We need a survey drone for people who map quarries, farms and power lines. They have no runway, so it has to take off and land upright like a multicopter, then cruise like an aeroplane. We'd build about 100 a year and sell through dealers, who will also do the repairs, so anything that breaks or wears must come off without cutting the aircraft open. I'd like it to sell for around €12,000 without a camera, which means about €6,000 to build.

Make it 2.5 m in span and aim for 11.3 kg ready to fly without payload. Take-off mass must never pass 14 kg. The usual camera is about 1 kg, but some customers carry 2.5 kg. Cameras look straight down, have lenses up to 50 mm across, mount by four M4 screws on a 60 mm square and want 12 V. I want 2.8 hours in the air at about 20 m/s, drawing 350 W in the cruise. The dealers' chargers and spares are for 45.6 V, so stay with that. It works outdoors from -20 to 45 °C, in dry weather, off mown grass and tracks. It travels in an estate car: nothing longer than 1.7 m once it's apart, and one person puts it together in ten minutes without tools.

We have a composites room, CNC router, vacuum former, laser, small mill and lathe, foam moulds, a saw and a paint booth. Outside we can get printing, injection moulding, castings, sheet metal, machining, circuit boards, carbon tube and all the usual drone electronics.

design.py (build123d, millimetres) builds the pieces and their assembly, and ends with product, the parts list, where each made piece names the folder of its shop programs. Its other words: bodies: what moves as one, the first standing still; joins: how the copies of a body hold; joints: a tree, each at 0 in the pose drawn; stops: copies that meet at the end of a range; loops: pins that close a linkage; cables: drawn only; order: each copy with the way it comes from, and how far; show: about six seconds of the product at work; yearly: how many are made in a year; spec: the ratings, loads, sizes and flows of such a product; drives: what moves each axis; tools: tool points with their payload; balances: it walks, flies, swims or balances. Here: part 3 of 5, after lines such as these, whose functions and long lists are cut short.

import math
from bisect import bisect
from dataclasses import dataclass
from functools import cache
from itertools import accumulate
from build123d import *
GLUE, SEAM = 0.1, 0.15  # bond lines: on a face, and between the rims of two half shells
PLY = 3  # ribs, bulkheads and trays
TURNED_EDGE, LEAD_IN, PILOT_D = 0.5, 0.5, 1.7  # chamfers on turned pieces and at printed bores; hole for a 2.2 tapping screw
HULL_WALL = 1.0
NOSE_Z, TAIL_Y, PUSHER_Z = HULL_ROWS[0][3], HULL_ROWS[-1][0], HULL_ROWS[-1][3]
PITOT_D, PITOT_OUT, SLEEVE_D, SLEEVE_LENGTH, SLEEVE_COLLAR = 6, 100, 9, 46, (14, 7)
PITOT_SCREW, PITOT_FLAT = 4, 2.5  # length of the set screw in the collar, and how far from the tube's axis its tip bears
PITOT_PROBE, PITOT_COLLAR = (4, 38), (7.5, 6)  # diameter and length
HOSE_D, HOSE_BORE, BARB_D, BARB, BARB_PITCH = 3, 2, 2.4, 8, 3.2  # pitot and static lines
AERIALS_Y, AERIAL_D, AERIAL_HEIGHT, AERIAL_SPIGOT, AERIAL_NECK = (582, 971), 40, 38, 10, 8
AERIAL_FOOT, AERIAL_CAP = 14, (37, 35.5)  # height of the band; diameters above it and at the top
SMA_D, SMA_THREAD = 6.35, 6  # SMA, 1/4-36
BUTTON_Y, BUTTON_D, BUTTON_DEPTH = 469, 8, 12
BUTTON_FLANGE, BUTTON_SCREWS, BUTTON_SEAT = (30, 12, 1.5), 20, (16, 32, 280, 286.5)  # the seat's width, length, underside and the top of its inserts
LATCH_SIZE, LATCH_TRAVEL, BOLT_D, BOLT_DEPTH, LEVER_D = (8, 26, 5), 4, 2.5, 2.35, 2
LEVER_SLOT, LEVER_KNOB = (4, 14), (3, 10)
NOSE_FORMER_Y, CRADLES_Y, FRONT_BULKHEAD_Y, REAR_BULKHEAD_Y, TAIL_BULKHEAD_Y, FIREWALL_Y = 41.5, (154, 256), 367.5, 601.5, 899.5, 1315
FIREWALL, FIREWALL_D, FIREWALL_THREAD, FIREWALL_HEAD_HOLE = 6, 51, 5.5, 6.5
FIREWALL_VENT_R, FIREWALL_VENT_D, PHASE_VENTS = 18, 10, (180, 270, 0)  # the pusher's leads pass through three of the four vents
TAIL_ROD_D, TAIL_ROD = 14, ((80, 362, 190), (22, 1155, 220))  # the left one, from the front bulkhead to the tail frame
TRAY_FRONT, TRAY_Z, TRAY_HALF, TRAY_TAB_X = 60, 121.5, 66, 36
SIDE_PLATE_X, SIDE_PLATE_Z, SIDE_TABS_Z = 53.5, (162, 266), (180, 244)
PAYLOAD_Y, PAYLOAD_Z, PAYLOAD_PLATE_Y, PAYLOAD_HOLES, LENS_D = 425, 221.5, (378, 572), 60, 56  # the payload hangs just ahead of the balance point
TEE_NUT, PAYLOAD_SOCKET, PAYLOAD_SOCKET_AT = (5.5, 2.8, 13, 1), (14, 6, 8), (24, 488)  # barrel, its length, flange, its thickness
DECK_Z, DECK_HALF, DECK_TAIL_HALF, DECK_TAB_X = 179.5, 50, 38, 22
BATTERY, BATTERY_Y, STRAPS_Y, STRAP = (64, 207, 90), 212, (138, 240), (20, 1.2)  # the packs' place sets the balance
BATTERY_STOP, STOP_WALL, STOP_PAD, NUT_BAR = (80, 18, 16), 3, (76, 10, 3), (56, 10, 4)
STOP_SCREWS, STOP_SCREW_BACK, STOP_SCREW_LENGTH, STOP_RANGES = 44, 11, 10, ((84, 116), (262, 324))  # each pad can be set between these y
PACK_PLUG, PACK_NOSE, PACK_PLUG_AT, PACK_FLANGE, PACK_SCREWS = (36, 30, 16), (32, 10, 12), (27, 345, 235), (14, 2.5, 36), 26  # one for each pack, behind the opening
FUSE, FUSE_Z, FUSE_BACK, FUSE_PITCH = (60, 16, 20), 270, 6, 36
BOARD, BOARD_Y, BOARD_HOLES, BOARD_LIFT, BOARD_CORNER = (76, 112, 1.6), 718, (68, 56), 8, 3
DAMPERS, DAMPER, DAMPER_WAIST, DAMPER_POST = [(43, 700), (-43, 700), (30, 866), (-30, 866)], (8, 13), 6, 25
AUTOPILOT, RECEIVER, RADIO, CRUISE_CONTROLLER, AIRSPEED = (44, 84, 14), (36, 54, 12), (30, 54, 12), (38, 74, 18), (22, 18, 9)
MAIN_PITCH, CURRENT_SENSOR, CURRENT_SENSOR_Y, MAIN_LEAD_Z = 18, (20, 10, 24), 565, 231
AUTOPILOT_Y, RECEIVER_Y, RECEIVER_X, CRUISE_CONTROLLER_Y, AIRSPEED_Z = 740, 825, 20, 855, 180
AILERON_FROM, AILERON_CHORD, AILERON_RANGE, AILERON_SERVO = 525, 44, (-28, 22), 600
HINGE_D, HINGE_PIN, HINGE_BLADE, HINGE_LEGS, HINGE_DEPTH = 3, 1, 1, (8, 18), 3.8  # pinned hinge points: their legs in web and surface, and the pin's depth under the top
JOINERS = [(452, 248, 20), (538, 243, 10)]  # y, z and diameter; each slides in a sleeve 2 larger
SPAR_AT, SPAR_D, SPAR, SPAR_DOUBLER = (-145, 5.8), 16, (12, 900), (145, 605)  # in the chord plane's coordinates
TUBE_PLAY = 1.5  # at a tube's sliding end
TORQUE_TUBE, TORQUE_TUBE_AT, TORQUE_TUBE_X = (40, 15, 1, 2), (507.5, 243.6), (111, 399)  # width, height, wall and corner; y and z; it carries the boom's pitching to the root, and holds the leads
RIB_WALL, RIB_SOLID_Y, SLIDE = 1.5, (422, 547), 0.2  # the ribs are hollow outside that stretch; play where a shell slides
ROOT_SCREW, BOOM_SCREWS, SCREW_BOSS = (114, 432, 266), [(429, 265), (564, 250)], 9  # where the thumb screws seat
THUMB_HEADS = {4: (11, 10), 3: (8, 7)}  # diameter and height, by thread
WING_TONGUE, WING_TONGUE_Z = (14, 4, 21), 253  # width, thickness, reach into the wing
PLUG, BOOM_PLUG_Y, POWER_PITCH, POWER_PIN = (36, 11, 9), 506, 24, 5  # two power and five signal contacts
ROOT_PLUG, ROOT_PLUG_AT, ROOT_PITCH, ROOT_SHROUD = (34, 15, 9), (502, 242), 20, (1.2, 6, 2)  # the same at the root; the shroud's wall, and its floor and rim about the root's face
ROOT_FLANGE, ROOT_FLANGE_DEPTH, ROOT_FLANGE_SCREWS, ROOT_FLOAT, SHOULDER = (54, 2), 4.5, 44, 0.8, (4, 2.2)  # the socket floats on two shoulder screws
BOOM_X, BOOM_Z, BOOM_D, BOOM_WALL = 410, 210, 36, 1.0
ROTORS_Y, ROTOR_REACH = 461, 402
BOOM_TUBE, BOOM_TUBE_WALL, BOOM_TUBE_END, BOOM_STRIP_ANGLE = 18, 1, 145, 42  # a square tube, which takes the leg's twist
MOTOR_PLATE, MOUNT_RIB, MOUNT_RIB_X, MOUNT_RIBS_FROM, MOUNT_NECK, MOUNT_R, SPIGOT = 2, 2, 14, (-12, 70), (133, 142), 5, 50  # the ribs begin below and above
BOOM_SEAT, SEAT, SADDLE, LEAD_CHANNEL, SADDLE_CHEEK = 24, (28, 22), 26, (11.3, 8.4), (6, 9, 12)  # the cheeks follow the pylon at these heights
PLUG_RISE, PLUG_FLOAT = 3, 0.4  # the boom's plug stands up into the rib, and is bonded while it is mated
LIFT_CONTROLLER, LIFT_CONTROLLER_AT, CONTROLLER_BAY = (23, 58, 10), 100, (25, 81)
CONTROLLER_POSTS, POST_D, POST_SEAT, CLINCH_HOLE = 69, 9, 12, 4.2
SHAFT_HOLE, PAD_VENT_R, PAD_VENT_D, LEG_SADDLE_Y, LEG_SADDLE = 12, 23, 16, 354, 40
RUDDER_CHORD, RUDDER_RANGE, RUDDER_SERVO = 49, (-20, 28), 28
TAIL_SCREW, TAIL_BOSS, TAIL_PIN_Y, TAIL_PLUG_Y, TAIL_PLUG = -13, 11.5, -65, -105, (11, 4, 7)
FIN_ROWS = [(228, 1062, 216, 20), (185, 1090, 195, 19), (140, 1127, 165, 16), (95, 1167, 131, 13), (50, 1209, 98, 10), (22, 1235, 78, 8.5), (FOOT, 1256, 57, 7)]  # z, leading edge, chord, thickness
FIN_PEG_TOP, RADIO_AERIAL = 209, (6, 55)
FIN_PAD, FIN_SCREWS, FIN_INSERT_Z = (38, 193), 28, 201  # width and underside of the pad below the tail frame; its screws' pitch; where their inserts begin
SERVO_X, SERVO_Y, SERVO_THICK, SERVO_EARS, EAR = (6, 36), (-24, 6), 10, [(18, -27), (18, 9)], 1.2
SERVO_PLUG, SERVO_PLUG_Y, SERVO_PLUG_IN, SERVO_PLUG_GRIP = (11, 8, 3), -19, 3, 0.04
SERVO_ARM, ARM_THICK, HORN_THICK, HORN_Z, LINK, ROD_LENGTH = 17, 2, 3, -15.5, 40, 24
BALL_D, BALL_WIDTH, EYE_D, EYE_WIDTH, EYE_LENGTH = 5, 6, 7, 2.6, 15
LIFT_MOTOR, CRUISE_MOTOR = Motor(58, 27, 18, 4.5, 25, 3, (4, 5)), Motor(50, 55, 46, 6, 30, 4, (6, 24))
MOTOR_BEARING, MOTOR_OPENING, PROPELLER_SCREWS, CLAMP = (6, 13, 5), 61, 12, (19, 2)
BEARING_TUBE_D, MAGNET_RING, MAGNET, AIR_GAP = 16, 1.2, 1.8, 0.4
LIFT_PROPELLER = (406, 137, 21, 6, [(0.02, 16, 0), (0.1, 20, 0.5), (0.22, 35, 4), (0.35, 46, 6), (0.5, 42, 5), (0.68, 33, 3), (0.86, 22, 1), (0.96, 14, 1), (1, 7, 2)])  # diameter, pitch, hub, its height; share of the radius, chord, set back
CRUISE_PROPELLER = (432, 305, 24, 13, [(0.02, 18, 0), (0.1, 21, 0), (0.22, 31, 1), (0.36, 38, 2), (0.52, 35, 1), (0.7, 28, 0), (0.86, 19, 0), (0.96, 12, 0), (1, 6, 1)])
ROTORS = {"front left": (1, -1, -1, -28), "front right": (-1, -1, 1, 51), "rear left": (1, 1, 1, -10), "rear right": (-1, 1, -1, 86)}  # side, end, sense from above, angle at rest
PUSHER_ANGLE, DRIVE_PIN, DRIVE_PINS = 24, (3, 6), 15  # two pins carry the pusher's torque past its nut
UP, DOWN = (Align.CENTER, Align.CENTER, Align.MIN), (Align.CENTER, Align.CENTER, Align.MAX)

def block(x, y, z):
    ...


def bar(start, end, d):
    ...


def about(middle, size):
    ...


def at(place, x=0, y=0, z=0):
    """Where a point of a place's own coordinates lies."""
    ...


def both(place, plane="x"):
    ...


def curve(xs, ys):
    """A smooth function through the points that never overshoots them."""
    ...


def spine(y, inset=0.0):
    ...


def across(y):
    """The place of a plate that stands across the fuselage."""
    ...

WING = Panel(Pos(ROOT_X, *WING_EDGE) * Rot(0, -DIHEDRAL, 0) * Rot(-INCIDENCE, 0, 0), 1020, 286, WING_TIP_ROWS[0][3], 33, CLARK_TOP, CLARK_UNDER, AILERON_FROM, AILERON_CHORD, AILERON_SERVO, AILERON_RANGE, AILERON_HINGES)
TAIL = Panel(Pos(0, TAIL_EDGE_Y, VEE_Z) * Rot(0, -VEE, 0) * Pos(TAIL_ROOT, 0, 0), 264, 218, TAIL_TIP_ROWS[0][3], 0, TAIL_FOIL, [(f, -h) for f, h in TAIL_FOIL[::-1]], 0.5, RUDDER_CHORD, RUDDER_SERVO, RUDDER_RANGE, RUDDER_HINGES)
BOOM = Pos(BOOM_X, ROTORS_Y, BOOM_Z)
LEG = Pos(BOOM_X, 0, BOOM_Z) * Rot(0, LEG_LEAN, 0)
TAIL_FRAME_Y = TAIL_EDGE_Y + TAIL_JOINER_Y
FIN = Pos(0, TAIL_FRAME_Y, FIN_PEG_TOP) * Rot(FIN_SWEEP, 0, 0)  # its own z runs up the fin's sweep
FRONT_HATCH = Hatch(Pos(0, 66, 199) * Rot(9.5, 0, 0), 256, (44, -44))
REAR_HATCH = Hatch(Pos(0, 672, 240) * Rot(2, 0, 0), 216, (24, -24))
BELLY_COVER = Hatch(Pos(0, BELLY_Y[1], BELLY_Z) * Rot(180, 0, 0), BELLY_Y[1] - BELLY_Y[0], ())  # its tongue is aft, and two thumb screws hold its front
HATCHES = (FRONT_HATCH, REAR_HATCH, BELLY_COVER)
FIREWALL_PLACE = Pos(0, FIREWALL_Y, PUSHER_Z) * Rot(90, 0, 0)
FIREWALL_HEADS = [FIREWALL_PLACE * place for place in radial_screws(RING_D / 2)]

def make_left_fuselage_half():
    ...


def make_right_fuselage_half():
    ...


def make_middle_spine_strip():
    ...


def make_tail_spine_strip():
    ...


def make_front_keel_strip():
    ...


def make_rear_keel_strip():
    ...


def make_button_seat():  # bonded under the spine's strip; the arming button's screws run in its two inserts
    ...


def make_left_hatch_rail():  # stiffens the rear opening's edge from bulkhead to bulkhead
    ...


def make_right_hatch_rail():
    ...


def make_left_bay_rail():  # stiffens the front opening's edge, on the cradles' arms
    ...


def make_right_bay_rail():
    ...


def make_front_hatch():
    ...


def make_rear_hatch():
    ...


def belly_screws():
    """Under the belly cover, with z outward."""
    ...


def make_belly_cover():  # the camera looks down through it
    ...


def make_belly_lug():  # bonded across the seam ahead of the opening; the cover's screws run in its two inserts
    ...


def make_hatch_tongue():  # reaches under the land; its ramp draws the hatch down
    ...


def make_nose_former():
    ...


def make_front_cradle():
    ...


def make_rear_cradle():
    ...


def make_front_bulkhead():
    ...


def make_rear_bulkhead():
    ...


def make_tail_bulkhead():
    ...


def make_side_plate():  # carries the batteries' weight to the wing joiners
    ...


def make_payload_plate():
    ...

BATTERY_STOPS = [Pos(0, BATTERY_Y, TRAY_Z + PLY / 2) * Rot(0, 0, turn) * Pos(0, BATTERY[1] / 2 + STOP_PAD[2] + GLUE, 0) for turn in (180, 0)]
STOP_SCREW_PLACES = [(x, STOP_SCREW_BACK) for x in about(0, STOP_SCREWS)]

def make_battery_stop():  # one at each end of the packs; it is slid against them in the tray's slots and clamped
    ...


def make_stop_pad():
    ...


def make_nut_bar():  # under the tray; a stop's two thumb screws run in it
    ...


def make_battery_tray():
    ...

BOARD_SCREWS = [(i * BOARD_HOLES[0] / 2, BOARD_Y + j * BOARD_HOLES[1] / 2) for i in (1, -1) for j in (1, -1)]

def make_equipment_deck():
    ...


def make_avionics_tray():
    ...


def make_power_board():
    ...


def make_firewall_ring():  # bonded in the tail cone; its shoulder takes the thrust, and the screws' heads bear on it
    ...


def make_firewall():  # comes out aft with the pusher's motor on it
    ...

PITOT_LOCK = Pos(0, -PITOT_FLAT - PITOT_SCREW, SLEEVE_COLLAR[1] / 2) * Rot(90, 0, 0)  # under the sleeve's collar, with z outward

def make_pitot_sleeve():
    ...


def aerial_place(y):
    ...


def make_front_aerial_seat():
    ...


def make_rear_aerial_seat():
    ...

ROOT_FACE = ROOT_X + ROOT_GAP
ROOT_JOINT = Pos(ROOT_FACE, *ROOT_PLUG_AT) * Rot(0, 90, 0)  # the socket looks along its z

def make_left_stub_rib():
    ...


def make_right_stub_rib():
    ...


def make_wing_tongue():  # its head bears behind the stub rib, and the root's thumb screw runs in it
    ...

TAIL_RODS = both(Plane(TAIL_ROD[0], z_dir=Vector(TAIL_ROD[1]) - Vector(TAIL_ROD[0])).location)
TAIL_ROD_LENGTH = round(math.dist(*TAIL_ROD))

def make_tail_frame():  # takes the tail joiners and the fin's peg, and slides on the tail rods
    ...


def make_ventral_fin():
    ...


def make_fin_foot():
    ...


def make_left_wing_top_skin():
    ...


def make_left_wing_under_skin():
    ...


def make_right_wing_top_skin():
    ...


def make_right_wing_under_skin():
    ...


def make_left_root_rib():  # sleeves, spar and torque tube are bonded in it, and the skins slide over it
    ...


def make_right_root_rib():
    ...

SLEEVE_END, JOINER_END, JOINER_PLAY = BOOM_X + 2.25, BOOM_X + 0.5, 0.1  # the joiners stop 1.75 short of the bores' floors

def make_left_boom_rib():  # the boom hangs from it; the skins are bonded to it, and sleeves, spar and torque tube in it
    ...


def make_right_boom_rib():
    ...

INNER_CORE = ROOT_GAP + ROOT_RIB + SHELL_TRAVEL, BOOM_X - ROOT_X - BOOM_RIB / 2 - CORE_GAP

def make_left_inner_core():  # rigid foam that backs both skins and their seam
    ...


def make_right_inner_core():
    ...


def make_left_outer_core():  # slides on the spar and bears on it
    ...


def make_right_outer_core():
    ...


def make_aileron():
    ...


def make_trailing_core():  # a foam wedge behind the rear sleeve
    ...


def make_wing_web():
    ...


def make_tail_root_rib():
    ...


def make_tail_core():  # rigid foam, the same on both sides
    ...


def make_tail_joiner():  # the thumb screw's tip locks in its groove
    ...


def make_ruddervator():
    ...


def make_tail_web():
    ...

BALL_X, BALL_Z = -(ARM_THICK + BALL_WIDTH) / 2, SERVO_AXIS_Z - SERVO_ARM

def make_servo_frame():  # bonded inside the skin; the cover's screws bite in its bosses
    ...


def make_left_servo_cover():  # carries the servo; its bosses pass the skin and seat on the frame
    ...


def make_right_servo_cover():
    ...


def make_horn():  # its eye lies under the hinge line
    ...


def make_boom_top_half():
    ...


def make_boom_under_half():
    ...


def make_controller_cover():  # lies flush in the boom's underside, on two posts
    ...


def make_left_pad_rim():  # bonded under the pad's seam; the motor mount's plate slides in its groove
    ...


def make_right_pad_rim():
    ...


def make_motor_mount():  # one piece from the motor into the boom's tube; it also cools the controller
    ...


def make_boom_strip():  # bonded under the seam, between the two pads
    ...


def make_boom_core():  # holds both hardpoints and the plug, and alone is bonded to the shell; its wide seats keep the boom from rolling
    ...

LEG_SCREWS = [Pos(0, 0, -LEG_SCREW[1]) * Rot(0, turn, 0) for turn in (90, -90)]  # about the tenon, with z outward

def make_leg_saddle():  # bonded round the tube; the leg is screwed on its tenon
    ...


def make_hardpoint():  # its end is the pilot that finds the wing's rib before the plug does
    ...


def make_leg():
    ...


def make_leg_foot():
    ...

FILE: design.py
# ---------------------------------------------------------------- bought parts

def motor_base(motor):
    with BuildPart() as base:
        with BuildSketch():
            Circle(motor.circle / 2 - motor.screw)
            with PolarLocations(0, 2, 0, 180):
                SlotOverall(motor.circle + 2.6 * motor.screw, 2.6 * motor.screw)
            with PolarLocations(motor.circle / 2, 4):
                Circle(motor.screw / 2, mode=Mode.SUBTRACT)
        extrude(amount=motor.base)
        Cylinder(BEARING_TUBE_D / 2, motor.ring, align=UP)
        Cylinder(MOTOR_BEARING[1] / 2 - 1, motor.ring, align=UP, mode=Mode.SUBTRACT)
        with Locations((0, 0, 1 - MOTOR_BEARING[2]), (0, 0, 1), (0, 0, motor.ring - MOTOR_BEARING[2])):
            Cylinder(MOTOR_BEARING[1] / 2, MOTOR_BEARING[2], align=UP, mode=Mode.SUBTRACT)
    return base.part


def motor_windings(motor):
    r = motor.d / 2 - MAGNET_RING - MAGNET - AIR_GAP
    with BuildPart() as stator:
        with BuildSketch(Plane.XY.offset(motor.base + 1.5)):
            Circle(r)
            Circle(BEARING_TUBE_D / 2, mode=Mode.SUBTRACT)
            with PolarLocations(r, 12, 15):
                Rectangle(r, 1.6, mode=Mode.SUBTRACT)
        extrude(amount=motor.ring - motor.base - 2)
    return stator.part


def magnet_ring(motor):
    with BuildPart() as rotor:
        with BuildSketch(Plane.XY.offset(motor.base + 0.5)):
            Circle(motor.d / 2)
            with PolarLocations(motor.d / 2 - MAGNET_RING - MAGNET, 14):
                Rectangle(2 * MAGNET, 2, mode=Mode.SUBTRACT)
            Circle(motor.d / 2 - MAGNET_RING - MAGNET, mode=Mode.SUBTRACT)
        extrude(amount=motor.ring - motor.base - 0.5)
    return rotor.part


def motor_cap(motor):
    """The bell's cap with its shaft, the circlip below and the propeller's seat above."""
    r, low, top, shaft, (stud, stud_length) = motor.d / 2, motor.ring, motor.height, MOTOR_BEARING[0] / 2, motor.stud
    with BuildPart() as cap:
        with BuildSketch(Plane.XZ):
            Polygon((0, 0.2), (shaft + 1, 0.2), (shaft + 1, 1), (shaft, 1), (shaft, low), (shaft + 1, low), (shaft + 1, low + 1), (r - 2, low + 1), (r - 2, low), (r, low), (r, low + 2),
                    (r - 4, low + 4), (11, top - 3), (11, top), (stud / 2, top), (stud / 2, top + stud_length), (0, top + stud_length), align=None)
        revolve(axis=Axis.Z)
        with Locations((0, 0, low + 0.5)), PolarLocations((r + 8) / 2, 6):
            Cylinder((r - 17) / 2, top, align=UP, mode=Mode.SUBTRACT)
    return cap.part


def make_lift_motor_base():
    return motor_base(LIFT_MOTOR)


def make_lift_motor_windings():
    return motor_windings(LIFT_MOTOR)


def make_lift_magnet_ring():
    return magnet_ring(LIFT_MOTOR)


def make_lift_motor_cap():
    with BuildPart() as cap:
        add(motor_cap(LIFT_MOTOR))
        with Locations((0, 0, LIFT_MOTOR.height)), GridLocations(PROPELLER_SCREWS, 0, 2, 1):
            Hole(3 / 2, 7)
    return cap.part


def make_cruise_motor_base():
    return motor_base(CRUISE_MOTOR)


def make_cruise_motor_windings():
    return motor_windings(CRUISE_MOTOR)


def make_cruise_magnet_ring():
    return magnet_ring(CRUISE_MOTOR)


def make_cruise_motor_cap():
    with BuildPart() as cap:
        add(motor_cap(CRUISE_MOTOR))
        with Locations((0, 0, CRUISE_MOTOR.height)), GridLocations(DRIVE_PINS, 0, 2, 1):
            Cylinder(DRIVE_PIN[0] / 2, DRIVE_PIN[1], align=UP)
    return cap.part


def tube(d, bore, length, align=UP, lead=0.0):
    with BuildPart() as piece:
        Cylinder(d / 2, length, align=align)
        if bore:
            Cylinder(bore / 2, length, align=align, mode=Mode.SUBTRACT)
        if lead:
            chamfer(piece.edges().filter_by(GeomType.CIRCLE), lead)
    return piece.part


def make_boom_tube():
    with BuildPart() as piece:
        with BuildSketch():
            RectangleRounded(BOOM_TUBE, BOOM_TUBE, 1)
            Rectangle(BOOM_TUBE - 2 * BOOM_TUBE_WALL, BOOM_TUBE - 2 * BOOM_TUBE_WALL, mode=Mode.SUBTRACT)
        extrude(amount=ROTOR_REACH - BOOM_TUBE_END, both=True)
    return piece.part


def make_torque_tube():
    width, height, wall, corner = TORQUE_TUBE
    with BuildPart() as piece:
        with BuildSketch():
            RectangleRounded(height, width, corner)
            RectangleRounded(height - 2 * wall, width - 2 * wall, corner - wall, mode=Mode.SUBTRACT)
        extrude(amount=TORQUE_TUBE_X[1] - TORQUE_TUBE_X[0])
        chamfer([edge for face in piece.faces().filter_by(Plane.XY) for edge in face.outer_wire().edges()], 0.3)
    return piece.part


def make_motor_bearing():
    return tube(MOTOR_BEARING[1], MOTOR_BEARING[0], MOTOR_BEARING[2])


def propeller(sizes, hand, holes):
    """Two blades along x, which pull toward +z when turned anticlockwise (hand 1) or clockwise (-1)."""
    d, pitch, hub, height, rows = sizes
    shares, chords, backs = zip(*rows)
    sections = []
    for share in (shares[0] + (1 - shares[0]) * math.sin(k * 0.1) / math.sin(1.2) for k in range(13)):
        r, chord, back, grown = share * d / 2, curve(shares, chords)(share), curve(shares, backs)(share), math.tanh(4 * (share - shares[0]))
        twist, thick = min(math.atan(pitch / (math.tau * r)), grown), max(0.65 * height * (1 - 2 * share), 0.07 * chord, 1)
        ahead, up = Vector(0, hand * math.cos(twist), math.sin(twist)), Vector(0, -hand * math.sin(twist), math.cos(twist))
        spot = lambda c, side: Vector(r, 0, height / 2) + ahead * (chord / 2 * c - back) + up * ((0.04 * chord * grown + side * (thick / 2 - 0.2) * (1 + 0.4 * c)) * (1 - c * c) + side * 0.2)
        top, under = ([spot(c / 2, side) for c in range(-2, 3)] for side in (1, -1))
        sections.append(Wire([Edge.make_spline(top, parameters=range(5)), Edge.make_line(top[-1], under[-1]), Edge.make_spline(under[::-1], parameters=range(5)), Edge.make_line(under[0], top[0])]))
    with BuildPart() as screw:
        Cylinder(hub / 2, height, align=UP, rotation=(0, 0, 90))
        with PolarLocations(0, 2):
            add(Solid.make_loft(sections))
        for x, hole in holes:
            with Locations((x, 0, 0)):
                Cylinder(hole / 2, 3 * height, mode=Mode.SUBTRACT)
    return screw.part


CLAMP_HOLES = [(0, LIFT_MOTOR.stud[0] + 0.05), (PROPELLER_SCREWS / 2, 3.3), (-PROPELLER_SCREWS / 2, 3.3)]


def make_clockwise_propeller():
    return propeller(LIFT_PROPELLER, -1, CLAMP_HOLES)


def make_anticlockwise_propeller():
    return propeller(LIFT_PROPELLER, 1, CLAMP_HOLES)


def make_pusher_propeller():
    return propeller(CRUISE_PROPELLER, 1, [(0, CRUISE_MOTOR.stud[0] + 0.1), *((x, DRIVE_PIN[0] + 0.05) for x in about(0, DRIVE_PINS))])


def make_propeller_clamp():
    with BuildPart() as clamp:
        Cylinder(CLAMP[0] / 2, CLAMP[1], align=UP)
        chamfer(clamp.edges().sort_by(Axis.Z)[-1], 0.4)
        for x, hole in CLAMP_HOLES:
            with Locations((x, 0, CLAMP[1])):
                Hole(hole / 2)
    return clamp.part


def case(size, r=2, fins=0, sockets=()):
    """An electronic unit, standing on z = 0, with cooling fins or with sockets (x, y, width, length) in its lid."""
    with BuildPart() as unit:
        Box(*size, align=UP)
        fillet(unit.edges().filter_by(Axis.Z), r)
        if fins:
            with Locations((0, 0, size[2])), GridLocations(size[0] / (fins + 1), 0, fins, 1):
                Box(size[0] / (fins + 1) / 2, size[1], size[2] / 5, align=DOWN, mode=Mode.SUBTRACT)
        for x, y, width, length in sockets:
            with Locations((x, y, size[2])):
                Box(width, length, 3, align=DOWN, mode=Mode.SUBTRACT)
    return unit.part


def make_lift_controller():
    return case(LIFT_CONTROLLER, 1, fins=6)


def make_cruise_controller():
    return case(CRUISE_CONTROLLER, fins=8)


def make_autopilot():
    return case(AUTOPILOT, 4, sockets=[(x, y, 14, 4) for x in (-10, 10) for y in (-32, -22, -12, 22, 32)])


def make_satellite_receiver():
    return case(RECEIVER, sockets=[(0, -20, 14, 4)])


def make_radio():
    return case(RADIO, fins=6)


def make_airspeed_sensor():
    with BuildPart() as sensor:
        add(case(AIRSPEED))
        with Locations((0, 0, AIRSPEED[2])), GridLocations(BARB_PITCH, 0, 2, 1):
            Cylinder(BARB_D / 2, BARB, align=UP)
    return sensor.part


def make_pitot_hose():
    rise = AIRSPEED_Z - NOSE_Z
    with BuildPart() as hose:
        with BuildLine(Plane.YZ):
            bend = ThreePointArc((BARB, 0), (BARB + rise / 2, rise / 2), (BARB, rise))
            Line((0, 0), bend @ 0)
            Line(bend @ 1, (0, rise))
        with BuildSketch(Plane.XZ):
            Circle(HOSE_D / 2)
            Circle(HOSE_BORE / 2, mode=Mode.SUBTRACT)
        sweep()
    return hose.part


def make_battery():
    return case(BATTERY, 5)


def make_main_fuse():
    with BuildPart() as holder:
        add(case(FUSE, 3))
        with Locations((0, 0, FUSE[2] * 0.6)):
            Box(FUSE[0], FUSE[1], 0.6, mode=Mode.SUBTRACT)  # the seam of its lid
            Box(FUSE[0] - 4, FUSE[1] - 4, 0.6)
    return holder.part


def make_battery_strap():
    width, height = 2 * BATTERY[0], BATTERY[2] + PLY
    with BuildPart() as strap:
        with BuildSketch(Plane.XZ):
            RectangleRounded(width + 2 * STRAP[1], height + 2 * STRAP[1], STRAP[1])
            Rectangle(width, height, mode=Mode.SUBTRACT)
        extrude(amount=STRAP[0] / 2, both=True)
    return strap.part


def pack_nose(play=0.0, deeper=0.0):
    with BuildPart() as nose:
        Box(PACK_NOSE[0] + 2 * play, PACK_NOSE[1] + deeper, PACK_NOSE[2] + 2 * play, align=(Align.CENTER, Align.MIN, Align.CENTER))
        chamfer(nose.edges().filter_by(Axis.Y).group_by(Axis.X)[-1], 2.5)  # its key
    return nose.part


def make_pack_plug():
    """Its face lies in y = 0 and looks aft."""
    with BuildPart() as plug:
        Box(*PACK_PLUG, align=(Align.CENTER, Align.MAX, Align.CENTER))
        add(pack_nose())
        with Locations([(0, y, z * PACK_PLUG[2] / 2) for y in (-26, -23, -20) for z in (1, -1)]):
            Box(PACK_PLUG[0] - 8, 1.2, 1.2, mode=Mode.SUBTRACT)
    return plug.part


PACK_FLANGE_Y = FRONT_BULKHEAD_Y - PLY / 2 - PACK_PLUG_AT[1]  # its rear face


def make_pack_socket():
    with BuildPart() as socket:
        Box(*PACK_PLUG, align=(Align.CENTER, Align.MIN, Align.CENTER))
        with BuildSketch(Plane.XZ.offset(-PACK_FLANGE_Y)):
            RectangleRounded(PACK_FLANGE[0], PACK_FLANGE[2], 3)
            with GridLocations(0, PACK_SCREWS, 1, 2):
                Circle(3.4 / 2, mode=Mode.SUBTRACT)
        extrude(amount=PACK_FLANGE[1])
        add(pack_nose(0.02, 1), mode=Mode.SUBTRACT)
    return socket.part


def make_current_sensor():
    with BuildPart() as sensor:
        add(case(CURRENT_SENSOR, 1))
        with Locations((0, 0, MAIN_LEAD_Z - PAYLOAD_Z - PLY / 2)):
            Cylinder(5, CURRENT_SENSOR[1], rotation=(90, 0, 0), mode=Mode.SUBTRACT)  # the plus lead passes through
    return sensor.part


def make_tee_nut():  # its prongs are left off
    barrel, length, flange_d, flange = TEE_NUT
    with BuildPart() as nut:
        Cylinder(flange_d / 2, flange, align=UP)
        Cylinder(barrel / 2, length, align=DOWN)
        Cylinder(4 / 2, 3 * length, mode=Mode.SUBTRACT)
    return nut.part


SIGNAL_CONTACTS = [*((1.5, y, 1) for y in (-3, 0, 3)), *((-1.5, y, 1) for y in (-1.5, 1.5))]
POWER_CONTACTS, ROOT_CONTACTS = ([*((0, y, POWER_PIN) for y in about(0, pitch)), *SIGNAL_CONTACTS] for pitch in (POWER_PITCH, ROOT_PITCH))
TAIL_CONTACTS = [(0, y, 0.8) for y in (-2.54, 0, 2.54)]


def connector(size, contacts, male):
    """Its face lies in z = 0 and looks up; its long side is y."""
    with BuildPart() as half:
        Box(size[1], size[0], size[2], align=DOWN)
        for x, y, d in contacts:
            with Locations((x, y, 0)):
                if male:
                    Cylinder(d / 2, size[2] - 3, align=UP)
                else:
                    Cylinder(d / 2, size[2] - 2, align=DOWN, mode=Mode.SUBTRACT)
    return half.part


def make_power_plug():
    return connector(PLUG, POWER_CONTACTS, True)


def make_power_socket():
    return connector(PLUG, POWER_CONTACTS, False)


def root_connector(hole):
    """What plug and socket share: the body behind the root's face, z = 0, and its flange."""
    with BuildPart() as half:
        with BuildSketch(Plane.XY.offset(-ROOT_FLANGE_DEPTH)):
            RectangleRounded(ROOT_PLUG[1], ROOT_FLANGE[0], 5)
            with GridLocations(0, ROOT_FLANGE_SCREWS, 1, 2):
                Circle(hole / 2, mode=Mode.SUBTRACT)
        extrude(amount=ROOT_FLANGE[1])
        with BuildSketch(Plane.XY.offset(-ROOT_FLANGE_DEPTH)):
            RectangleRounded(ROOT_PLUG[1], ROOT_PLUG[0], 3)
        extrude(amount=ROOT_FLANGE_DEPTH - ROOT_PLUG[2])
    return half.part

def make_root_plug():  # its shroud finds the socket before the pins do
    wall, floor, rim = ROOT_SHROUD
    with BuildPart() as plug:
        add(root_connector(3.4))
        with BuildSketch(Plane.XY.offset(-ROOT_FLANGE_DEPTH)):
            RectangleRounded(ROOT_PLUG[1], ROOT_PLUG[0], 3)
        extrude(amount=ROOT_FLANGE_DEPTH + rim)
        with BuildSketch(Plane.XY.offset(rim)):
            RectangleRounded(ROOT_PLUG[1] - 2 * wall, ROOT_PLUG[0] - 2 * wall, 3 - wall)
        extrude(amount=-rim - floor, mode=Mode.SUBTRACT)
        chamfer(plug.faces().sort_by(Axis.Z)[-1].inner_wires()[0].edges(), LEAD_IN)
        for x, y, d in ROOT_CONTACTS:
            add(bar((x, y, -floor), (x, y, 0), d))
    return plug.part


def make_root_socket():
    wall, floor, _ = ROOT_SHROUD
    with BuildPart() as socket:
        add(root_connector(SHOULDER[0] + 2 * ROOT_FLOAT))
        with BuildSketch(Plane.XY.offset(-ROOT_FLANGE_DEPTH)):
            RectangleRounded(ROOT_PLUG[1] - 2 * wall - GLUE, ROOT_PLUG[0] - 2 * wall - GLUE, 3 - wall)
        extrude(amount=ROOT_FLANGE_DEPTH + floor - 0.5)
        chamfer(socket.faces().sort_by(Axis.Z)[-1].edges(), 2 * LEAD_IN)
        add([bar((x, y, -1), (x, y, floor), d) for x, y, d in ROOT_CONTACTS], mode=Mode.SUBTRACT)
    return socket.part


def make_float_screw():
    """It stands on its shoulder's end."""
    d, length = SHOULDER
    with BuildPart() as screw:
        Cylinder(3 / 2, 4, align=DOWN)
        Cylinder(d / 2, length, align=UP)
        with Locations((0, 0, length)):
            Cylinder(7.5 / 2, 1.8, align=UP)
        with BuildSketch(Plane.XY.offset(length + 1.8)):
            RegularPolygon(1, 6, major_radius=False)
        extrude(amount=-1.5, mode=Mode.SUBTRACT)
    return screw.part


def hinge_half(leg):
    """A leg along y, with a round end about the pin; its barbs are left off"""
    with BuildPart() as half:
        with BuildSketch():
            with Locations((0, (leg - math.copysign(HINGE_D / 2, leg)) / 2)):
                SlotOverall(abs(leg) + HINGE_D / 2, HINGE_D, rotation=90)
            split(bisect_by=Plane.YZ)
        revolve(axis=Axis.Y)
    return half.part


def make_hinge_fork():
    with BuildPart() as fork:
        add(hinge_half(-HINGE_LEGS[0]))
        Cylinder(HINGE_D / 2 + 2 * GLUE, HINGE_BLADE + 2 * SLIDE, rotation=(0, 90, 0), mode=Mode.SUBTRACT)
        Cylinder(HINGE_PIN / 2, HINGE_D - HINGE_PIN / 2, rotation=(0, 90, 0))
    return fork.part


def make_hinge_blade():
    with BuildPart() as half:
        add(hinge_half(HINGE_LEGS[1]))
        add([bar((x * HINGE_BLADE / 2, 0, 0), (x * HINGE_D, 0, 0), HINGE_D + 4 * GLUE) for x in (1, -1)], mode=Mode.SUBTRACT)
        Cylinder(HINGE_PIN / 2 + 0.02, HINGE_D, rotation=(0, 90, 0), mode=Mode.SUBTRACT)
    return half.part


def make_tail_plug():
    return connector(TAIL_PLUG, TAIL_CONTACTS, True)


def make_tail_socket():
    return connector(TAIL_PLUG, TAIL_CONTACTS, False)


def make_payload_socket():
    return connector(PAYLOAD_SOCKET, [(x, y, 0.8) for x in (-1.25, 1.25) for y in (-3, 0, 3)], False)


def make_aerial():
    with BuildPart() as aerial:
        with BuildSketch(Plane.XZ):
            Polygon((0, 0), (AERIAL_D / 2, 0), (AERIAL_D / 2, AERIAL_FOOT), (AERIAL_CAP[0] / 2, AERIAL_FOOT + 3), (AERIAL_CAP[1] / 2, AERIAL_HEIGHT), (0, AERIAL_HEIGHT), align=None)
        revolve(axis=Axis.Z)
        fillet(aerial.edges().filter_by(GeomType.CIRCLE).sort_by(Axis.Z)[-1], 3)
        Cylinder(SMA_D / 2, SMA_THREAD + 1.5, align=UP, mode=Mode.SUBTRACT)
    return aerial.part


def make_aerial_socket():
    with BuildPart() as socket:
        with BuildSketch(Plane.XY.offset(-AERIAL_NECK)):
            RegularPolygon(8 / 2, 6, major_radius=False)
        extrude(amount=-2)
        with Locations((0, 0, SMA_THREAD)):
            Cylinder(SMA_D / 2, SMA_THREAD + AERIAL_NECK, align=DOWN)
            Cylinder(2, SMA_THREAD + AERIAL_NECK + 6, align=DOWN)
    return socket.part


def make_radio_aerial():
    return tube(RADIO_AERIAL[0], 0, RADIO_AERIAL[1])


def make_arming_button():
    with BuildPart() as button:
        Cylinder(BUTTON_D / 2, BUTTON_DEPTH, align=DOWN)
        with BuildSketch():
            SlotOverall(BUTTON_FLANGE[0], BUTTON_FLANGE[1], rotation=90)
            with GridLocations(0, BUTTON_SCREWS, 1, 2):
                Circle(3.4 / 2, mode=Mode.SUBTRACT)
        extrude(amount=BUTTON_FLANGE[2])
        Cylinder(BUTTON_D / 2 - 1, 4, align=UP)
        fillet(button.edges().filter_by(GeomType.CIRCLE).sort_by(Axis.Z)[-1], 1)
    return button.part


def make_pitot_tube():
    with BuildPart() as pitot:
        with Locations((0, 0, PITOT_OUT - PITOT_PROBE[1])):
            Cylinder(PITOT_D / 2, PITOT_OUT - PITOT_PROBE[1] + SLEEVE_LENGTH + 4, align=DOWN)
            Cylinder(PITOT_COLLAR[0] / 2, PITOT_COLLAR[1], align=DOWN)
            Cylinder(PITOT_PROBE[0] / 2, PITOT_PROBE[1], align=UP)
        fillet(pitot.edges().filter_by(GeomType.CIRCLE).sort_by(Axis.Z)[-1], 1)
        with Locations((0, 0, -SLEEVE_LENGTH)), GridLocations(BARB_PITCH, 0, 2, 1):
            Cylinder(BARB_D / 2, BARB + 6, align=DOWN)
        with Locations((0, 0, PITOT_OUT)):
            Hole(0.8, 12)
        with Locations((0, 0, PITOT_OUT - 20)), PolarLocations(PITOT_PROBE[0] / 2, 4):
            Cylinder(0.4, 1.6, rotation=(0, 90, 0), mode=Mode.SUBTRACT)  # static ports
        add(bar(at(PITOT_LOCK, z=1), at(PITOT_LOCK, z=-PITOT_SCREW), 3.4), mode=Mode.SUBTRACT)  # the set screw's tip locks in this flat
    return pitot.part


def make_pitot_screw():
    with BuildPart() as screw:
        Cylinder(3 / 2, PITOT_SCREW, align=DOWN)
        with BuildSketch():
            RegularPolygon(1.5 / 2, 6, major_radius=False)
        extrude(amount=-2, mode=Mode.SUBTRACT)
    return screw.part


def make_latch_case():
    with BuildPart() as latch:
        Box(*LATCH_SIZE, align=DOWN)
        with Locations((0, 1, -BOLT_DEPTH)):
            Cylinder(BOLT_D / 2 + 0.05, LATCH_SIZE[1], rotation=(90, 0, 0), mode=Mode.SUBTRACT)
        with BuildSketch():
            SlotCenterToCenter(LATCH_TRAVEL, LEVER_D + 0.06, rotation=90)
        extrude(amount=-BOLT_DEPTH, mode=Mode.SUBTRACT)
    return latch.part


def make_latch_bolt():
    with BuildPart() as bolt:
        nose = LATCH_SIZE[1] / 2 + LATCH_TRAVEL - 0.5
        add(bar((0, -2, -BOLT_DEPTH), (0, nose, -BOLT_DEPTH), BOLT_D))
        split(bisect_by=Plane((0, nose, BOLT_D / 2 - BOLT_DEPTH - 0.3), z_dir=(0, -1, 1.2)))  # its bevel lets the hatch snap shut
        with Locations((0, LATCH_TRAVEL / 2, -BOLT_DEPTH)):
            Cylinder(LEVER_D / 2, BOLT_DEPTH + LEVER_KNOB[1], align=UP)
        with Locations((0, LATCH_TRAVEL / 2, LEVER_KNOB[1])):
            Cylinder(LEVER_KNOB[0] / 2, LEVER_KNOB[1] / 2, align=DOWN)
        fillet(bolt.edges().sort_by(Axis.Z)[-1], 1)
    return bolt.part


def make_servo_plug(grip=0.0):
    """About the servo's output axis. Its socket is thinner by the grip."""
    with BuildPart() as plug, Locations((SERVO_X[0] + SERVO_PLUG_IN, SERVO_PLUG_Y, 0)):
        Box(*SERVO_PLUG[:2], SERVO_PLUG[2] - grip, align=(Align.MAX, Align.CENTER, Align.CENTER))
    return plug.part


def make_servo_case():
    """About its output's axis."""
    with BuildPart() as servo:
        add(block(SERVO_X, SERVO_Y, about(0, SERVO_THICK)))
        chamfer(servo.edges().filter_by(Axis.X), 1)
        with BuildSketch():
            with Locations(SERVO_EARS):
                RectangleRounded(8, 7, 1)
                Circle(2.4 / 2, mode=Mode.SUBTRACT)
        extrude(amount=EAR / 2, both=True)
        add([bar((0, 0, 0), (SERVO_X[0] + 6, 0, 0), 5.06), make_servo_plug(SERVO_PLUG_GRIP)], mode=Mode.SUBTRACT)
    return servo.part


def make_servo_output():
    with BuildPart() as output:
        with BuildSketch(Plane.YZ):
            SlotCenterPoint((0, -SERVO_ARM / 2), (0, 0), 6)
            with Locations((0, -SERVO_ARM)):
                Circle(2.2 / 2, mode=Mode.SUBTRACT)
        extrude(amount=ARM_THICK / 2, both=True)
        add([bar((0, 0, 0), (SERVO_X[0] - 0.05, 0, 0), 6), bar((0, 0, 0), (SERVO_X[0] + 5.9, 0, 0), 5)])
    return output.part


def make_link_eye():
    with BuildPart() as eye:
        Cylinder(EYE_D / 2, EYE_WIDTH, rotation=(0, 90, 0))
        with Locations(Rot(-90, 0, 0)):
            Cone(1, 1.9, 6, align=UP)
        add(bar((0, 6, 0), (0, EYE_LENGTH, 0), 3.8))
        add(bar((0, (LINK - ROD_LENGTH) / 2 - 1.5, 0), (0, EYE_LENGTH, 0), 2), mode=Mode.SUBTRACT)
        Sphere(BALL_D / 2 + 0.03, mode=Mode.SUBTRACT)
    return eye.part


def make_link_ball():
    with BuildPart() as ball:
        Sphere(BALL_D / 2, rotation=(0, 90, 0))
        Cylinder(3.4 / 2, BALL_WIDTH, rotation=(0, 90, 0))
        Cylinder(2.1 / 2, BALL_WIDTH, rotation=(0, 90, 0), mode=Mode.SUBTRACT)
    return ball.part


def make_cable_bush():
    with BuildPart() as bush:
        Cylinder(FIREWALL_VENT_D / 2 + 0.3, FIREWALL, align=UP)  # squeezed in its hole
        Cylinder(FIREWALL_VENT_D / 2 + 1, 1, align=DOWN)
        Cylinder(FIREWALL_VENT_D / 2 - 1.5, 3 * FIREWALL, mode=Mode.SUBTRACT)
    return bush.part


def make_damper():
    with BuildPart() as damper:
        with BuildSketch(Plane.XZ):
            r, waist = DAMPER[0] / 2, DAMPER_WAIST / 2
            Polygon((0, 0), (r, 0), (r, 1.5), (waist, 3), (waist, DAMPER[1] - 6.5), (r, DAMPER[1] - 5), (r, DAMPER[1]), (0, DAMPER[1]), align=None)
        revolve(axis=Axis.Z)
        Cylinder(3 / 2, 6, align=DOWN)
        with Locations((0, 0, DAMPER[1])):
            Hole(3 / 2, 4.5)
    return damper.part


def hexagon(across_flats, bore, height):
    with BuildPart() as nut:
        with BuildSketch():
            RegularPolygon(across_flats / 2, 6, major_radius=False)
            Circle(bore / 2, mode=Mode.SUBTRACT)
        extrude(amount=height)
    return nut.part


def cap_screw(d, length):
    """ISO 4762."""
    head, key = {2: (3.8, 1.5), 3: (5.5, 2.5), 4: (7, 3)}[d]
    with BuildPart() as screw:
        Cylinder(head / 2, d, align=UP)
        Cylinder(d / 2, length, align=DOWN)
        with BuildSketch(Plane.XY.offset(d)):
            RegularPolygon(key / 2, 6, major_radius=False)
        extrude(amount=-d / 2, mode=Mode.SUBTRACT)
    return screw.part


def make_button_screw():
    """ISO 7380 M3 x 6."""
    with BuildPart() as screw:
        with BuildSketch(Plane.XZ):
            with BuildLine():
                Polyline((1.2, 1.65), (0, 1.65), (0, -6), (1.5, -6), (1.5, 0), (2.85, 0), (2.85, 0.25))
                RadiusArc((2.85, 0.25), (1.2, 1.65), -3)
            make_face()
        revolve(axis=Axis.Z)
        with BuildSketch(Plane.XY.offset(1.65)):
            RegularPolygon(1, 6, major_radius=False)
        extrude(amount=-1.1, mode=Mode.SUBTRACT)
    return screw.part


def make_clinch_nut():
    with BuildPart() as nut:
        Cylinder(6.3 / 2, 1.5, align=UP)
        Cylinder(CLINCH_HOLE / 2, 0.9, align=DOWN)
        Cylinder(3 / 2, 4, mode=Mode.SUBTRACT)
    return nut.part


def make_grommet():
    flange_d, flange, bore = 21, 2, 12
    with BuildPart() as grommet:
        with Locations((0, 0, (MOTOR_PLATE + flange) / 2), (0, 0, -(MOTOR_PLATE + flange) / 2)):
            Cylinder(flange_d / 2, flange)
        fillet(grommet.edges().filter_by(GeomType.CIRCLE), 0.8)
        Cylinder(PAD_VENT_D / 2, MOTOR_PLATE)
        Cylinder(bore / 2, 4 * flange, mode=Mode.SUBTRACT)
    return grommet.part


def tapping_screw(length):
    with BuildPart() as screw:
        with BuildSketch(Plane.XZ):
            Polygon((0, -length), (1.1, 1.76 - length), (1.1, 0), (2.1, 0), (2.1, 1.2), (1.4, 1.83), (0, 1.83), align=None)
        revolve(axis=Axis.Z)
        with Locations((0, 0, 1.83)), PolarLocations(0, 2, 0, 180):
            Box(2.2, 0.5, 1, align=DOWN, mode=Mode.SUBTRACT)
    return screw.part


def thumb_screw(d, length):
    head, height = THUMB_HEADS[d]
    with BuildPart() as screw:
        with Locations((0, 0, height)):
            Cylinder(head / 2, height / 2, align=DOWN)
        chamfer(screw.edges().filter_by(GeomType.CIRCLE), 0.6)
        with Locations((0, 0, height)), PolarLocations(head / 2, 16):
            Box(0.6, 0.6, 2 * height, mode=Mode.SUBTRACT)
        Cylinder(d, height / 2, align=UP)
        Cylinder(d / 2, length, align=DOWN)
    return screw.part


# ---------------------------------------------------------------- where the pieces lie

SIDES = (("Left", 1), ("Right", -1))
ALONG_X, AFT, FORWARD, OVER = Rot(0, 90, 0), Rot(-90, 0, 0), Rot(90, 0, 0), Rot(180, 0, 0)  # turn a piece's z that way
WINGS, TAILS, BOOMS, LEGS = both(WING.place), both(TAIL.place), both(BOOM), both(LEG)
WING_TIPS, TAIL_TIPS = (both(p.place * Pos(p.length, p.edge(p.length), 0)) for p in (WING, TAIL))
MOTORS = [Pos(side * BOOM_X, ROTORS_Y + end * ROTOR_REACH, BOOM_Z) * Rot(0, 0, 90 + 90 * end) for side, end, _, _ in ROTORS.values()]
STATORS = [place * Pos(0, 0, MOTOR_PLATE / 2) * Rot(0, 0, 45) for place in MOTORS]
BELLS = [Pos(at(place)) * Rot(0, 0, angle) for place, (*_, angle) in zip(STATORS, ROTORS.values())]
LIFT_SEATS = [place * Pos(0, 0, LIFT_MOTOR.height) for place in BELLS]
PUSHER = Pos(0, FIREWALL_Y + FIREWALL / 2, PUSHER_Z) * AFT
PUSHER_STATOR, PUSHER_BELL = PUSHER * Rot(0, 0, 45), PUSHER * Rot(0, 0, PUSHER_ANGLE)
PUSHER_HUB = CRUISE_MOTOR.height + CRUISE_PROPELLER[3]
DECK_TOP, BATTERY_Z = DECK_Z + PLY / 2, TRAY_Z + PLY / 2
BOARD_Z, AVIONICS_Z = DECK_TOP + BOARD_LIFT, DECK_TOP + DAMPER_POST + DAMPER[1] + PLY
BUTTON = Pos(0, BUTTON_Y, round(spine(BUTTON_Y).Z + 1.5 * GLUE, 1))
PITOT = Pos(0, -GLUE, NOSE_Z) * FORWARD
LATCHES = [place for hatch in HATCHES for place in hatch.latch_places()]
ROOT_SOCKETS, ROOT_PLUGS = (both(place, "y") for place in (ROOT_JOINT, ROOT_JOINT * OVER))
PACK_JOINTS = [Pos(s * PACK_PLUG_AT[0], *PACK_PLUG_AT[1:]) for _, s in SIDES]
PACK_SCREW_PLACES = [joint * Pos(0, PACK_FLANGE_Y, z) for joint in PACK_JOINTS for z in about(0, PACK_SCREWS)]
HINGE_POINTS = [both(panel.place * panel.flap * place)[side] for panel in (WING, TAIL) for side in (0, 1) for place in panel.hinge_places()]
LEG_SCREW_PLACES = [place * Pos(0, LEG_SADDLE_Y, 0) * screw for place in LEGS for screw in LEG_SCREWS]
BOOM_JOINTS = [Pos(s * BOOM_X, BOOM_PLUG_Y, BOOM_Z + BOOM_SEAT + PLUG_RISE) for _, s in SIDES]
TAIL_JOINTS = both(TAIL.place * Pos(0, TAIL_PLUG_Y, 0) * ALONG_X)
SURFACES = {"left aileron": AILERON_RANGE, "right aileron": AILERON_RANGE, "left ruddervator": RUDDER_RANGE, "right ruddervator": RUDDER_RANGE}


def on_servos(*offsets, plane="x"):
    """Places by each servo: left and right wing, left and right tail."""
    return [both(panel.place * panel.servo * offset, plane)[side] for panel in (WING, TAIL) for side in (0, 1) for offset in offsets]


def on_circle(motor, z):
    return [Rot(0, 0, 90 * k) * Pos(motor.circle / 2, 0, z) * OVER for k in range(4)]


def bearing_seats(motor):
    return [Pos(0, 0, 1), Pos(0, 0, motor.ring - MOTOR_BEARING[2])]


ROD_TILT, ROD_SPAN = math.degrees(math.atan2(HORN_Z - BALL_Z, LINK)), math.hypot(HORN_Z - BALL_Z, LINK)
BALLS = [Pos(BALL_X, y, z) * Rot(ROD_TILT, 0, 0) for y, z in ((0, BALL_Z), (LINK, HORN_Z))]
WING_SCREW_LENGTHS, TAIL_SCREW_LENGTH = (16, 35, 20), 8

if __name__ == "__main__":
    side_plate, hatch_tongue, wing_tongue, damper = make_side_plate(), make_hatch_tongue(), make_wing_tongue(), make_damper()
    aerial, aerial_socket, battery, strap, latch_case, latch_bolt = make_aerial(), make_aerial_socket(), make_battery(), make_battery_strap(), make_latch_case(), make_latch_bolt()
    power_plug, power_socket, tail_plug, tail_socket = make_power_plug(), make_power_socket(), make_tail_plug(), make_tail_socket()
    root_plug, root_socket, float_screw, pack_plug, pack_socket = make_root_plug(), make_root_socket(), make_float_screw(), make_pack_plug(), make_pack_socket()
    aileron, ruddervator, hinge_fork, hinge_blade, torque_tube = make_aileron(), make_ruddervator(), make_hinge_fork(), make_hinge_blade(), make_torque_tube()
    stop_pad, nut_bar, stop_screw, left_rim, right_rim = make_stop_pad(), make_nut_bar(), thumb_screw(3, STOP_SCREW_LENGTH), make_left_pad_rim(), make_right_pad_rim()
    wing_web, tail_root_rib, tail_core, tail_web, tail_joiner = make_wing_web(), make_tail_root_rib(), make_tail_core(), make_tail_web(), make_tail_joiner()
    servo_frame, servo_case, servo_output, horn, link_eye, link_ball = make_servo_frame(), make_servo_case(), make_servo_output(), make_horn(), make_link_eye(), make_link_ball()
    left_cover, right_cover, servo_screw, cover_screw = make_left_servo_cover(), make_right_servo_cover(), tapping_screw(6.5), tapping_screw(9.5)
    bearing, cable_bush, hose = make_motor_bearing(), make_cable_bush(), make_pitot_hose()
    boom_top, boom_under, boom_strip, motor_mount, boom_core = make_boom_top_half(), make_boom_under_half(), make_boom_strip(), make_motor_mount(), make_boom_core()
    leg_saddle, hardpoint, leg, leg_foot, controller = make_leg_saddle(), make_hardpoint(), make_leg(), make_leg_foot(), make_lift_controller()
    base, windings, magnets, cap = make_lift_motor_base(), make_lift_motor_windings(), make_lift_magnet_ring(), make_lift_motor_cap()
    clockwise, anticlockwise, clamp = make_clockwise_propeller(), make_anticlockwise_propeller(), make_propeller_clamp()
    main_sleeve, rear_sleeve = (tube(d + 2, d, SLEEVE_END - ROOT_FACE - TUBE_PLAY, lead=0.3) for _, _, d in JOINERS)
    spar, boom_tube = tube(SPAR_D, SPAR_D - 2, SPAR[1] - SPAR[0], lead=0.3), make_boom_tube()
    tail_rod, battery_stop, tee_nut, trailing_core, servo_plug = tube(TAIL_ROD_D, TAIL_ROD_D - 2, TAIL_ROD_LENGTH, lead=0.3), make_battery_stop(), make_tee_nut(), make_trailing_core(), make_servo_plug()
    doubler = tube(SPAR_D - 2 - GLUE, SPAR_D - 4, SPAR_DOUBLER[1] - SPAR_DOUBLER[0], lead=0.3)
    rod, tail_pin, insert, link_nut = tube(2, 0, ROD_LENGTH, DOWN), tube(4, 0, 24), tube(4, 3, 4, DOWN), hexagon(4, 2, 2.2)
    board_post, damper_post, lock_nut = hexagon(5.5, 3, BOARD_LIFT), hexagon(5.5, 3, DAMPER_POST), hexagon(5.5, 3, 4)
    m2x12, m3x5, m3x6, m3x10, m3x12, m3x16, m4x12 = cap_screw(2, 12), cap_screw(3, 5), cap_screw(3, 6), cap_screw(3, 10), cap_screw(3, 12), cap_screw(3, 16), cap_screw(4, 12)
    controller_cover, clinch_nut, grommet, button_screw = make_controller_cover(), make_clinch_nut(), make_grommet(), make_button_screw()
    root_screw, front_screw, rear_screw = (thumb_screw(4, length) for length in WING_SCREW_LENGTHS)
    tail_screw = thumb_screw(3, TAIL_SCREW_LENGTH)
    assembly = Compound(children=[
        Pos() * make_left_fuselage_half(),  # Left fuselage half-1
        Pos() * make_right_fuselage_half(),  # Right fuselage half-1
        Pos() * make_middle_spine_strip(),  # Middle spine strip-1
        Pos() * make_tail_spine_strip(),  # Tail spine strip-1
        Pos() * make_front_keel_strip(),  # Front keel strip-1
        Pos() * make_rear_keel_strip(),  # Rear keel strip-1
        Pos() * make_left_hatch_rail(),  # Left hatch rail-1
        Pos() * make_right_hatch_rail(),  # Right hatch rail-1
        Pos() * make_left_bay_rail(),  # Left bay rail-1
        Pos() * make_right_bay_rail(),  # Right bay rail-1
        *[place * tail_rod for place in TAIL_RODS],  # Tail rod
        FRONT_HATCH.place * make_front_hatch(),  # Front hatch-1
        REAR_HATCH.place * make_rear_hatch(),  # Rear hatch-1
        BELLY_COVER.place * make_belly_cover(),  # Belly cover-1
        Pos() * make_belly_lug(),  # Belly lug-1
        *[place * Pos(0, 0, -2 * GLUE) * insert for place in belly_screws()],  # Belly insert
        *[place * Pos(0, 0, GLUE + HULL_WALL) * tail_screw for place in belly_screws()],  # Belly thumb screw
        *[hatch.tongue_place() * hatch_tongue for hatch in HATCHES],  # Hatch tongue
        *[place * latch_case for place in LATCHES],  # Latch case
        *[place * latch_bolt for place in LATCHES],  # Latch bolt
        across(NOSE_FORMER_Y) * make_nose_former(),  # Nose former-1
        across(CRADLES_Y[0]) * make_front_cradle(),  # Front cradle-1
        across(CRADLES_Y[1]) * make_rear_cradle(),  # Rear cradle-1
        across(FRONT_BULKHEAD_Y) * make_front_bulkhead(),  # Front bulkhead-1
        across(REAR_BULKHEAD_Y) * make_rear_bulkhead(),  # Rear bulkhead-1
        across(TAIL_BULKHEAD_Y) * make_tail_bulkhead(),  # Tail bulkhead-1
        *[Plane.YZ.offset(s * SIDE_PLATE_X).location * side_plate for _, s in SIDES],  # Side plate
        Pos(0, PAYLOAD_Y, PAYLOAD_Z) * make_payload_plate(),  # Payload plate-1
        *[Pos(x, y, PAYLOAD_Z + PLY / 2) * tee_nut for x in about(0, PAYLOAD_HOLES) for y in about(PAYLOAD_Y, PAYLOAD_HOLES)],  # Payload nut
        Pos(*PAYLOAD_SOCKET_AT, PAYLOAD_Z - PLY / 2) * OVER * make_payload_socket(),  # Payload socket-1
        Pos(-MAIN_PITCH / 2, CURRENT_SENSOR_Y, PAYLOAD_Z + PLY / 2) * make_current_sensor(),  # Current sensor-1
        Pos(0, 0, TRAY_Z) * make_battery_tray(),  # Battery tray-1
        *[place * battery_stop for place in BATTERY_STOPS],  # Battery stop
        *[place * Pos(0, -GLUE, STOP_PAD[1] / 2 + 1) * FORWARD * stop_pad for place in BATTERY_STOPS],  # Stop pad
        *[place * Pos(0, STOP_SCREW_BACK, -PLY - NUT_BAR[2]) * nut_bar for place in BATTERY_STOPS],  # Nut bar
        *[place * Pos(x, y, STOP_WALL) * stop_screw for place in BATTERY_STOPS for x, y in STOP_SCREW_PLACES],  # Stop thumb screw
        Pos(0, 0, DECK_Z) * make_equipment_deck(),  # Equipment deck-1
        Pos(0, 0, AVIONICS_Z - PLY / 2) * make_avionics_tray(),  # Avionics tray-1
        Pos() * make_left_stub_rib(),  # Left stub rib-1
        Pos() * make_right_stub_rib(),  # Right stub rib-1
        *[place * wing_tongue for place in both(Pos(ROOT_FACE, ROOT_SCREW[1], WING_TONGUE_Z), "y")],  # Wing tongue
        Pos(-ROOT_FACE, *JOINERS[0][:2]) * ALONG_X * tube(JOINERS[0][2] + 2, JOINERS[0][2], 2 * ROOT_FACE, lead=0.3),  # Main centre sleeve-1
        Pos(-ROOT_FACE, *JOINERS[1][:2]) * ALONG_X * tube(JOINERS[1][2] + 2, JOINERS[1][2], 2 * ROOT_FACE, lead=0.3),  # Rear centre sleeve-1
        Pos(-JOINER_END, *JOINERS[0][:2]) * ALONG_X * tube(JOINERS[0][2] - JOINER_PLAY, JOINERS[0][2] - 4, 2 * JOINER_END, lead=0.8),  # Main joiner-1
        Pos(-JOINER_END, *JOINERS[1][:2]) * ALONG_X * tube(JOINERS[1][2] - JOINER_PLAY, JOINERS[1][2] - 2, 2 * JOINER_END, lead=0.3),  # Rear joiner-1
        Pos() * make_tail_frame(),  # Tail frame-1
        FIN * make_ventral_fin(),  # Ventral fin-1
        *[Pos(x, TAIL_FRAME_Y, FIN_INSERT_Z) * OVER * insert for x in about(0, FIN_SCREWS)],  # Fin insert
        *[Pos(x, TAIL_FRAME_Y, FIN_PAD[1]) * OVER * m3x12 for x in about(0, FIN_SCREWS)],  # Fin screw, nylon patch
        Pos(0, FIN_ROWS[-1][1], 0) * make_fin_foot(),  # Fin foot-1
        Pos(0, TAIL_FRAME_Y, FIN_PEG_TOP - RADIO_AERIAL[1]) * make_radio_aerial(),  # Radio aerial-1
        PITOT * make_pitot_sleeve(),  # Pitot sleeve-1
        PITOT * make_pitot_tube(),  # Pitot tube-1
        PITOT * PITOT_LOCK * make_pitot_screw(),  # Pitot screw-1
        Pos(0, NOSE_FORMER_Y + PLY / 2, AIRSPEED_Z) * AFT * make_airspeed_sensor(),  # Airspeed sensor-1
        *[Pos(x, NOSE_FORMER_Y + PLY / 2 + AIRSPEED[2], NOSE_Z) * hose for x in about(0, BARB_PITCH)],  # Pitot hose
        aerial_place(AERIALS_Y[0]) * make_front_aerial_seat(),  # Front aerial seat-1
        aerial_place(AERIALS_Y[1]) * make_rear_aerial_seat(),  # Rear aerial seat-1
        *[aerial_place(y) * aerial_socket for y in AERIALS_Y],  # Aerial socket
        *[aerial_place(y) * aerial for y in AERIALS_Y],  # Satellite aerial
        BUTTON * make_arming_button(),  # Arming button-1
        Pos() * make_button_seat(),  # Button seat-1
        *[Pos(0, y, BUTTON_SEAT[3]) * insert for y in about(BUTTON_Y, BUTTON_SCREWS)],  # Button insert
        *[BUTTON * Pos(0, y, BUTTON_FLANGE[2]) * m3x10 for y in about(0, BUTTON_SCREWS)],  # Button screw, nylon patch
        *[Pos(s * BATTERY[0] / 2, BATTERY_Y, BATTERY_Z) * battery for _, s in SIDES],  # Battery
        *[Pos(0, y, BATTERY_Z + (BATTERY[2] - PLY) / 2) * strap for y in STRAPS_Y],  # Battery strap
        Pos(0, FRONT_BULKHEAD_Y + FUSE_BACK, FUSE_Z) * FORWARD * make_main_fuse(),  # Main fuse-1
        *[place * pack_socket for place in PACK_JOINTS],  # Pack socket
        *[place * pack_plug for place in PACK_JOINTS],  # Pack plug
        *[place * Pos(0, -PACK_FLANGE[1], 0) * FORWARD * m3x10 for place in PACK_SCREW_PLACES],  # Pack socket screw
        *[place * Pos(0, PLY, 0) * AFT * lock_nut for place in PACK_SCREW_PLACES],  # Pack socket nut
        Pos(0, BOARD_Y, BOARD_Z) * make_power_board(),  # Power board-1
        *[Pos(x, y, DECK_TOP) * board_post for x, y in BOARD_SCREWS],  # Board standoff
        *[Pos(x, y, DECK_TOP) * damper_post for x, y in DAMPERS],  # Tray standoff
        *[Pos(x, y, DECK_TOP - PLY) * OVER * m3x6 for x, y in BOARD_SCREWS + DAMPERS],  # Deck screw, thread lock
        *[Pos(x, y, BOARD_Z + BOARD[2]) * m3x5 for x, y in BOARD_SCREWS],  # Board screw, thread lock
        *[Pos(x, y, DECK_TOP + DAMPER_POST) * damper for x, y in DAMPERS],  # Damper
        *[Pos(x, y, AVIONICS_Z) * m3x6 for x, y in DAMPERS],  # Tray screw, thread lock
        Pos(0, AUTOPILOT_Y, AVIONICS_Z) * make_autopilot(),  # Autopilot-1
        Pos(RECEIVER_X, RECEIVER_Y, AVIONICS_Z) * make_satellite_receiver(),  # Satellite receiver-1
        Pos(-RECEIVER_X, RECEIVER_Y, AVIONICS_Z) * make_radio(),  # Radio-1
        Pos(0, CRUISE_CONTROLLER_Y, DECK_TOP) * make_cruise_controller(),  # Pusher controller-1
        FIREWALL_PLACE * make_firewall_ring(),  # Firewall ring-1
        FIREWALL_PLACE * make_firewall(),  # Firewall-1
        *[place * button_screw for place in FIREWALL_HEADS],  # Firewall screw, nylon patch
        *[PUSHER * Rot(0, 0, angle) * Pos(FIREWALL_VENT_R, 0, -FIREWALL) * cable_bush for angle in PHASE_VENTS],  # Cable bush

        PUSHER_STATOR * make_cruise_motor_base(),  # Pusher motor base-1
        PUSHER_STATOR * make_cruise_motor_windings(),  # Pusher motor stator-1
        *[PUSHER * seat * bearing for seat in bearing_seats(CRUISE_MOTOR)],  # Pusher motor bearing
        PUSHER_BELL * make_cruise_magnet_ring(),  # Pusher motor rotor-1
        PUSHER_BELL * make_cruise_motor_cap(),  # Pusher motor cap-1
        *[PUSHER_STATOR * place * m4x12 for place in on_circle(CRUISE_MOTOR, -FIREWALL)],  # Pusher screw, thread lock
        PUSHER_BELL * Pos(0, 0, PUSHER_HUB) * OVER * make_pusher_propeller(),  # Pusher propeller-1
        PUSHER * Pos(0, 0, PUSHER_HUB) * tube(12, 6.4, 1.6),  # Propeller washer-1
        PUSHER * Pos(0, 0, PUSHER_HUB + 1.6) * hexagon(10, 6, 7),  # Propeller nut-1
        WINGS[0] * make_left_wing_top_skin(),  # Left wing top skin-1
        WINGS[0] * make_left_wing_under_skin(),  # Left wing under skin-1
        WINGS[1] * make_right_wing_top_skin(),  # Right wing top skin-1
        WINGS[1] * make_right_wing_under_skin(),  # Right wing under skin-1
        Pos() * make_left_root_rib(),  # Left root rib-1
        Pos() * make_right_root_rib(),  # Right root rib-1
        Pos() * make_left_boom_rib(),  # Left boom rib-1
        Pos() * make_right_boom_rib(),  # Right boom rib-1
        WINGS[0] * make_left_inner_core(),  # Left inner core-1
        WINGS[1] * make_right_inner_core(),  # Right inner core-1
        WINGS[0] * make_left_outer_core(),  # Left outer core-1
        WINGS[1] * make_right_outer_core(),  # Right outer core-1
        *[place * trailing_core for place in both(WING.place * WING.on_edge(sum(INNER_CORE) / 2 + 1))],  # Trailing core
        *[place * main_sleeve for place in both(Pos(ROOT_FACE + TUBE_PLAY, *JOINERS[0][:2]) * ALONG_X)],  # Main wing sleeve
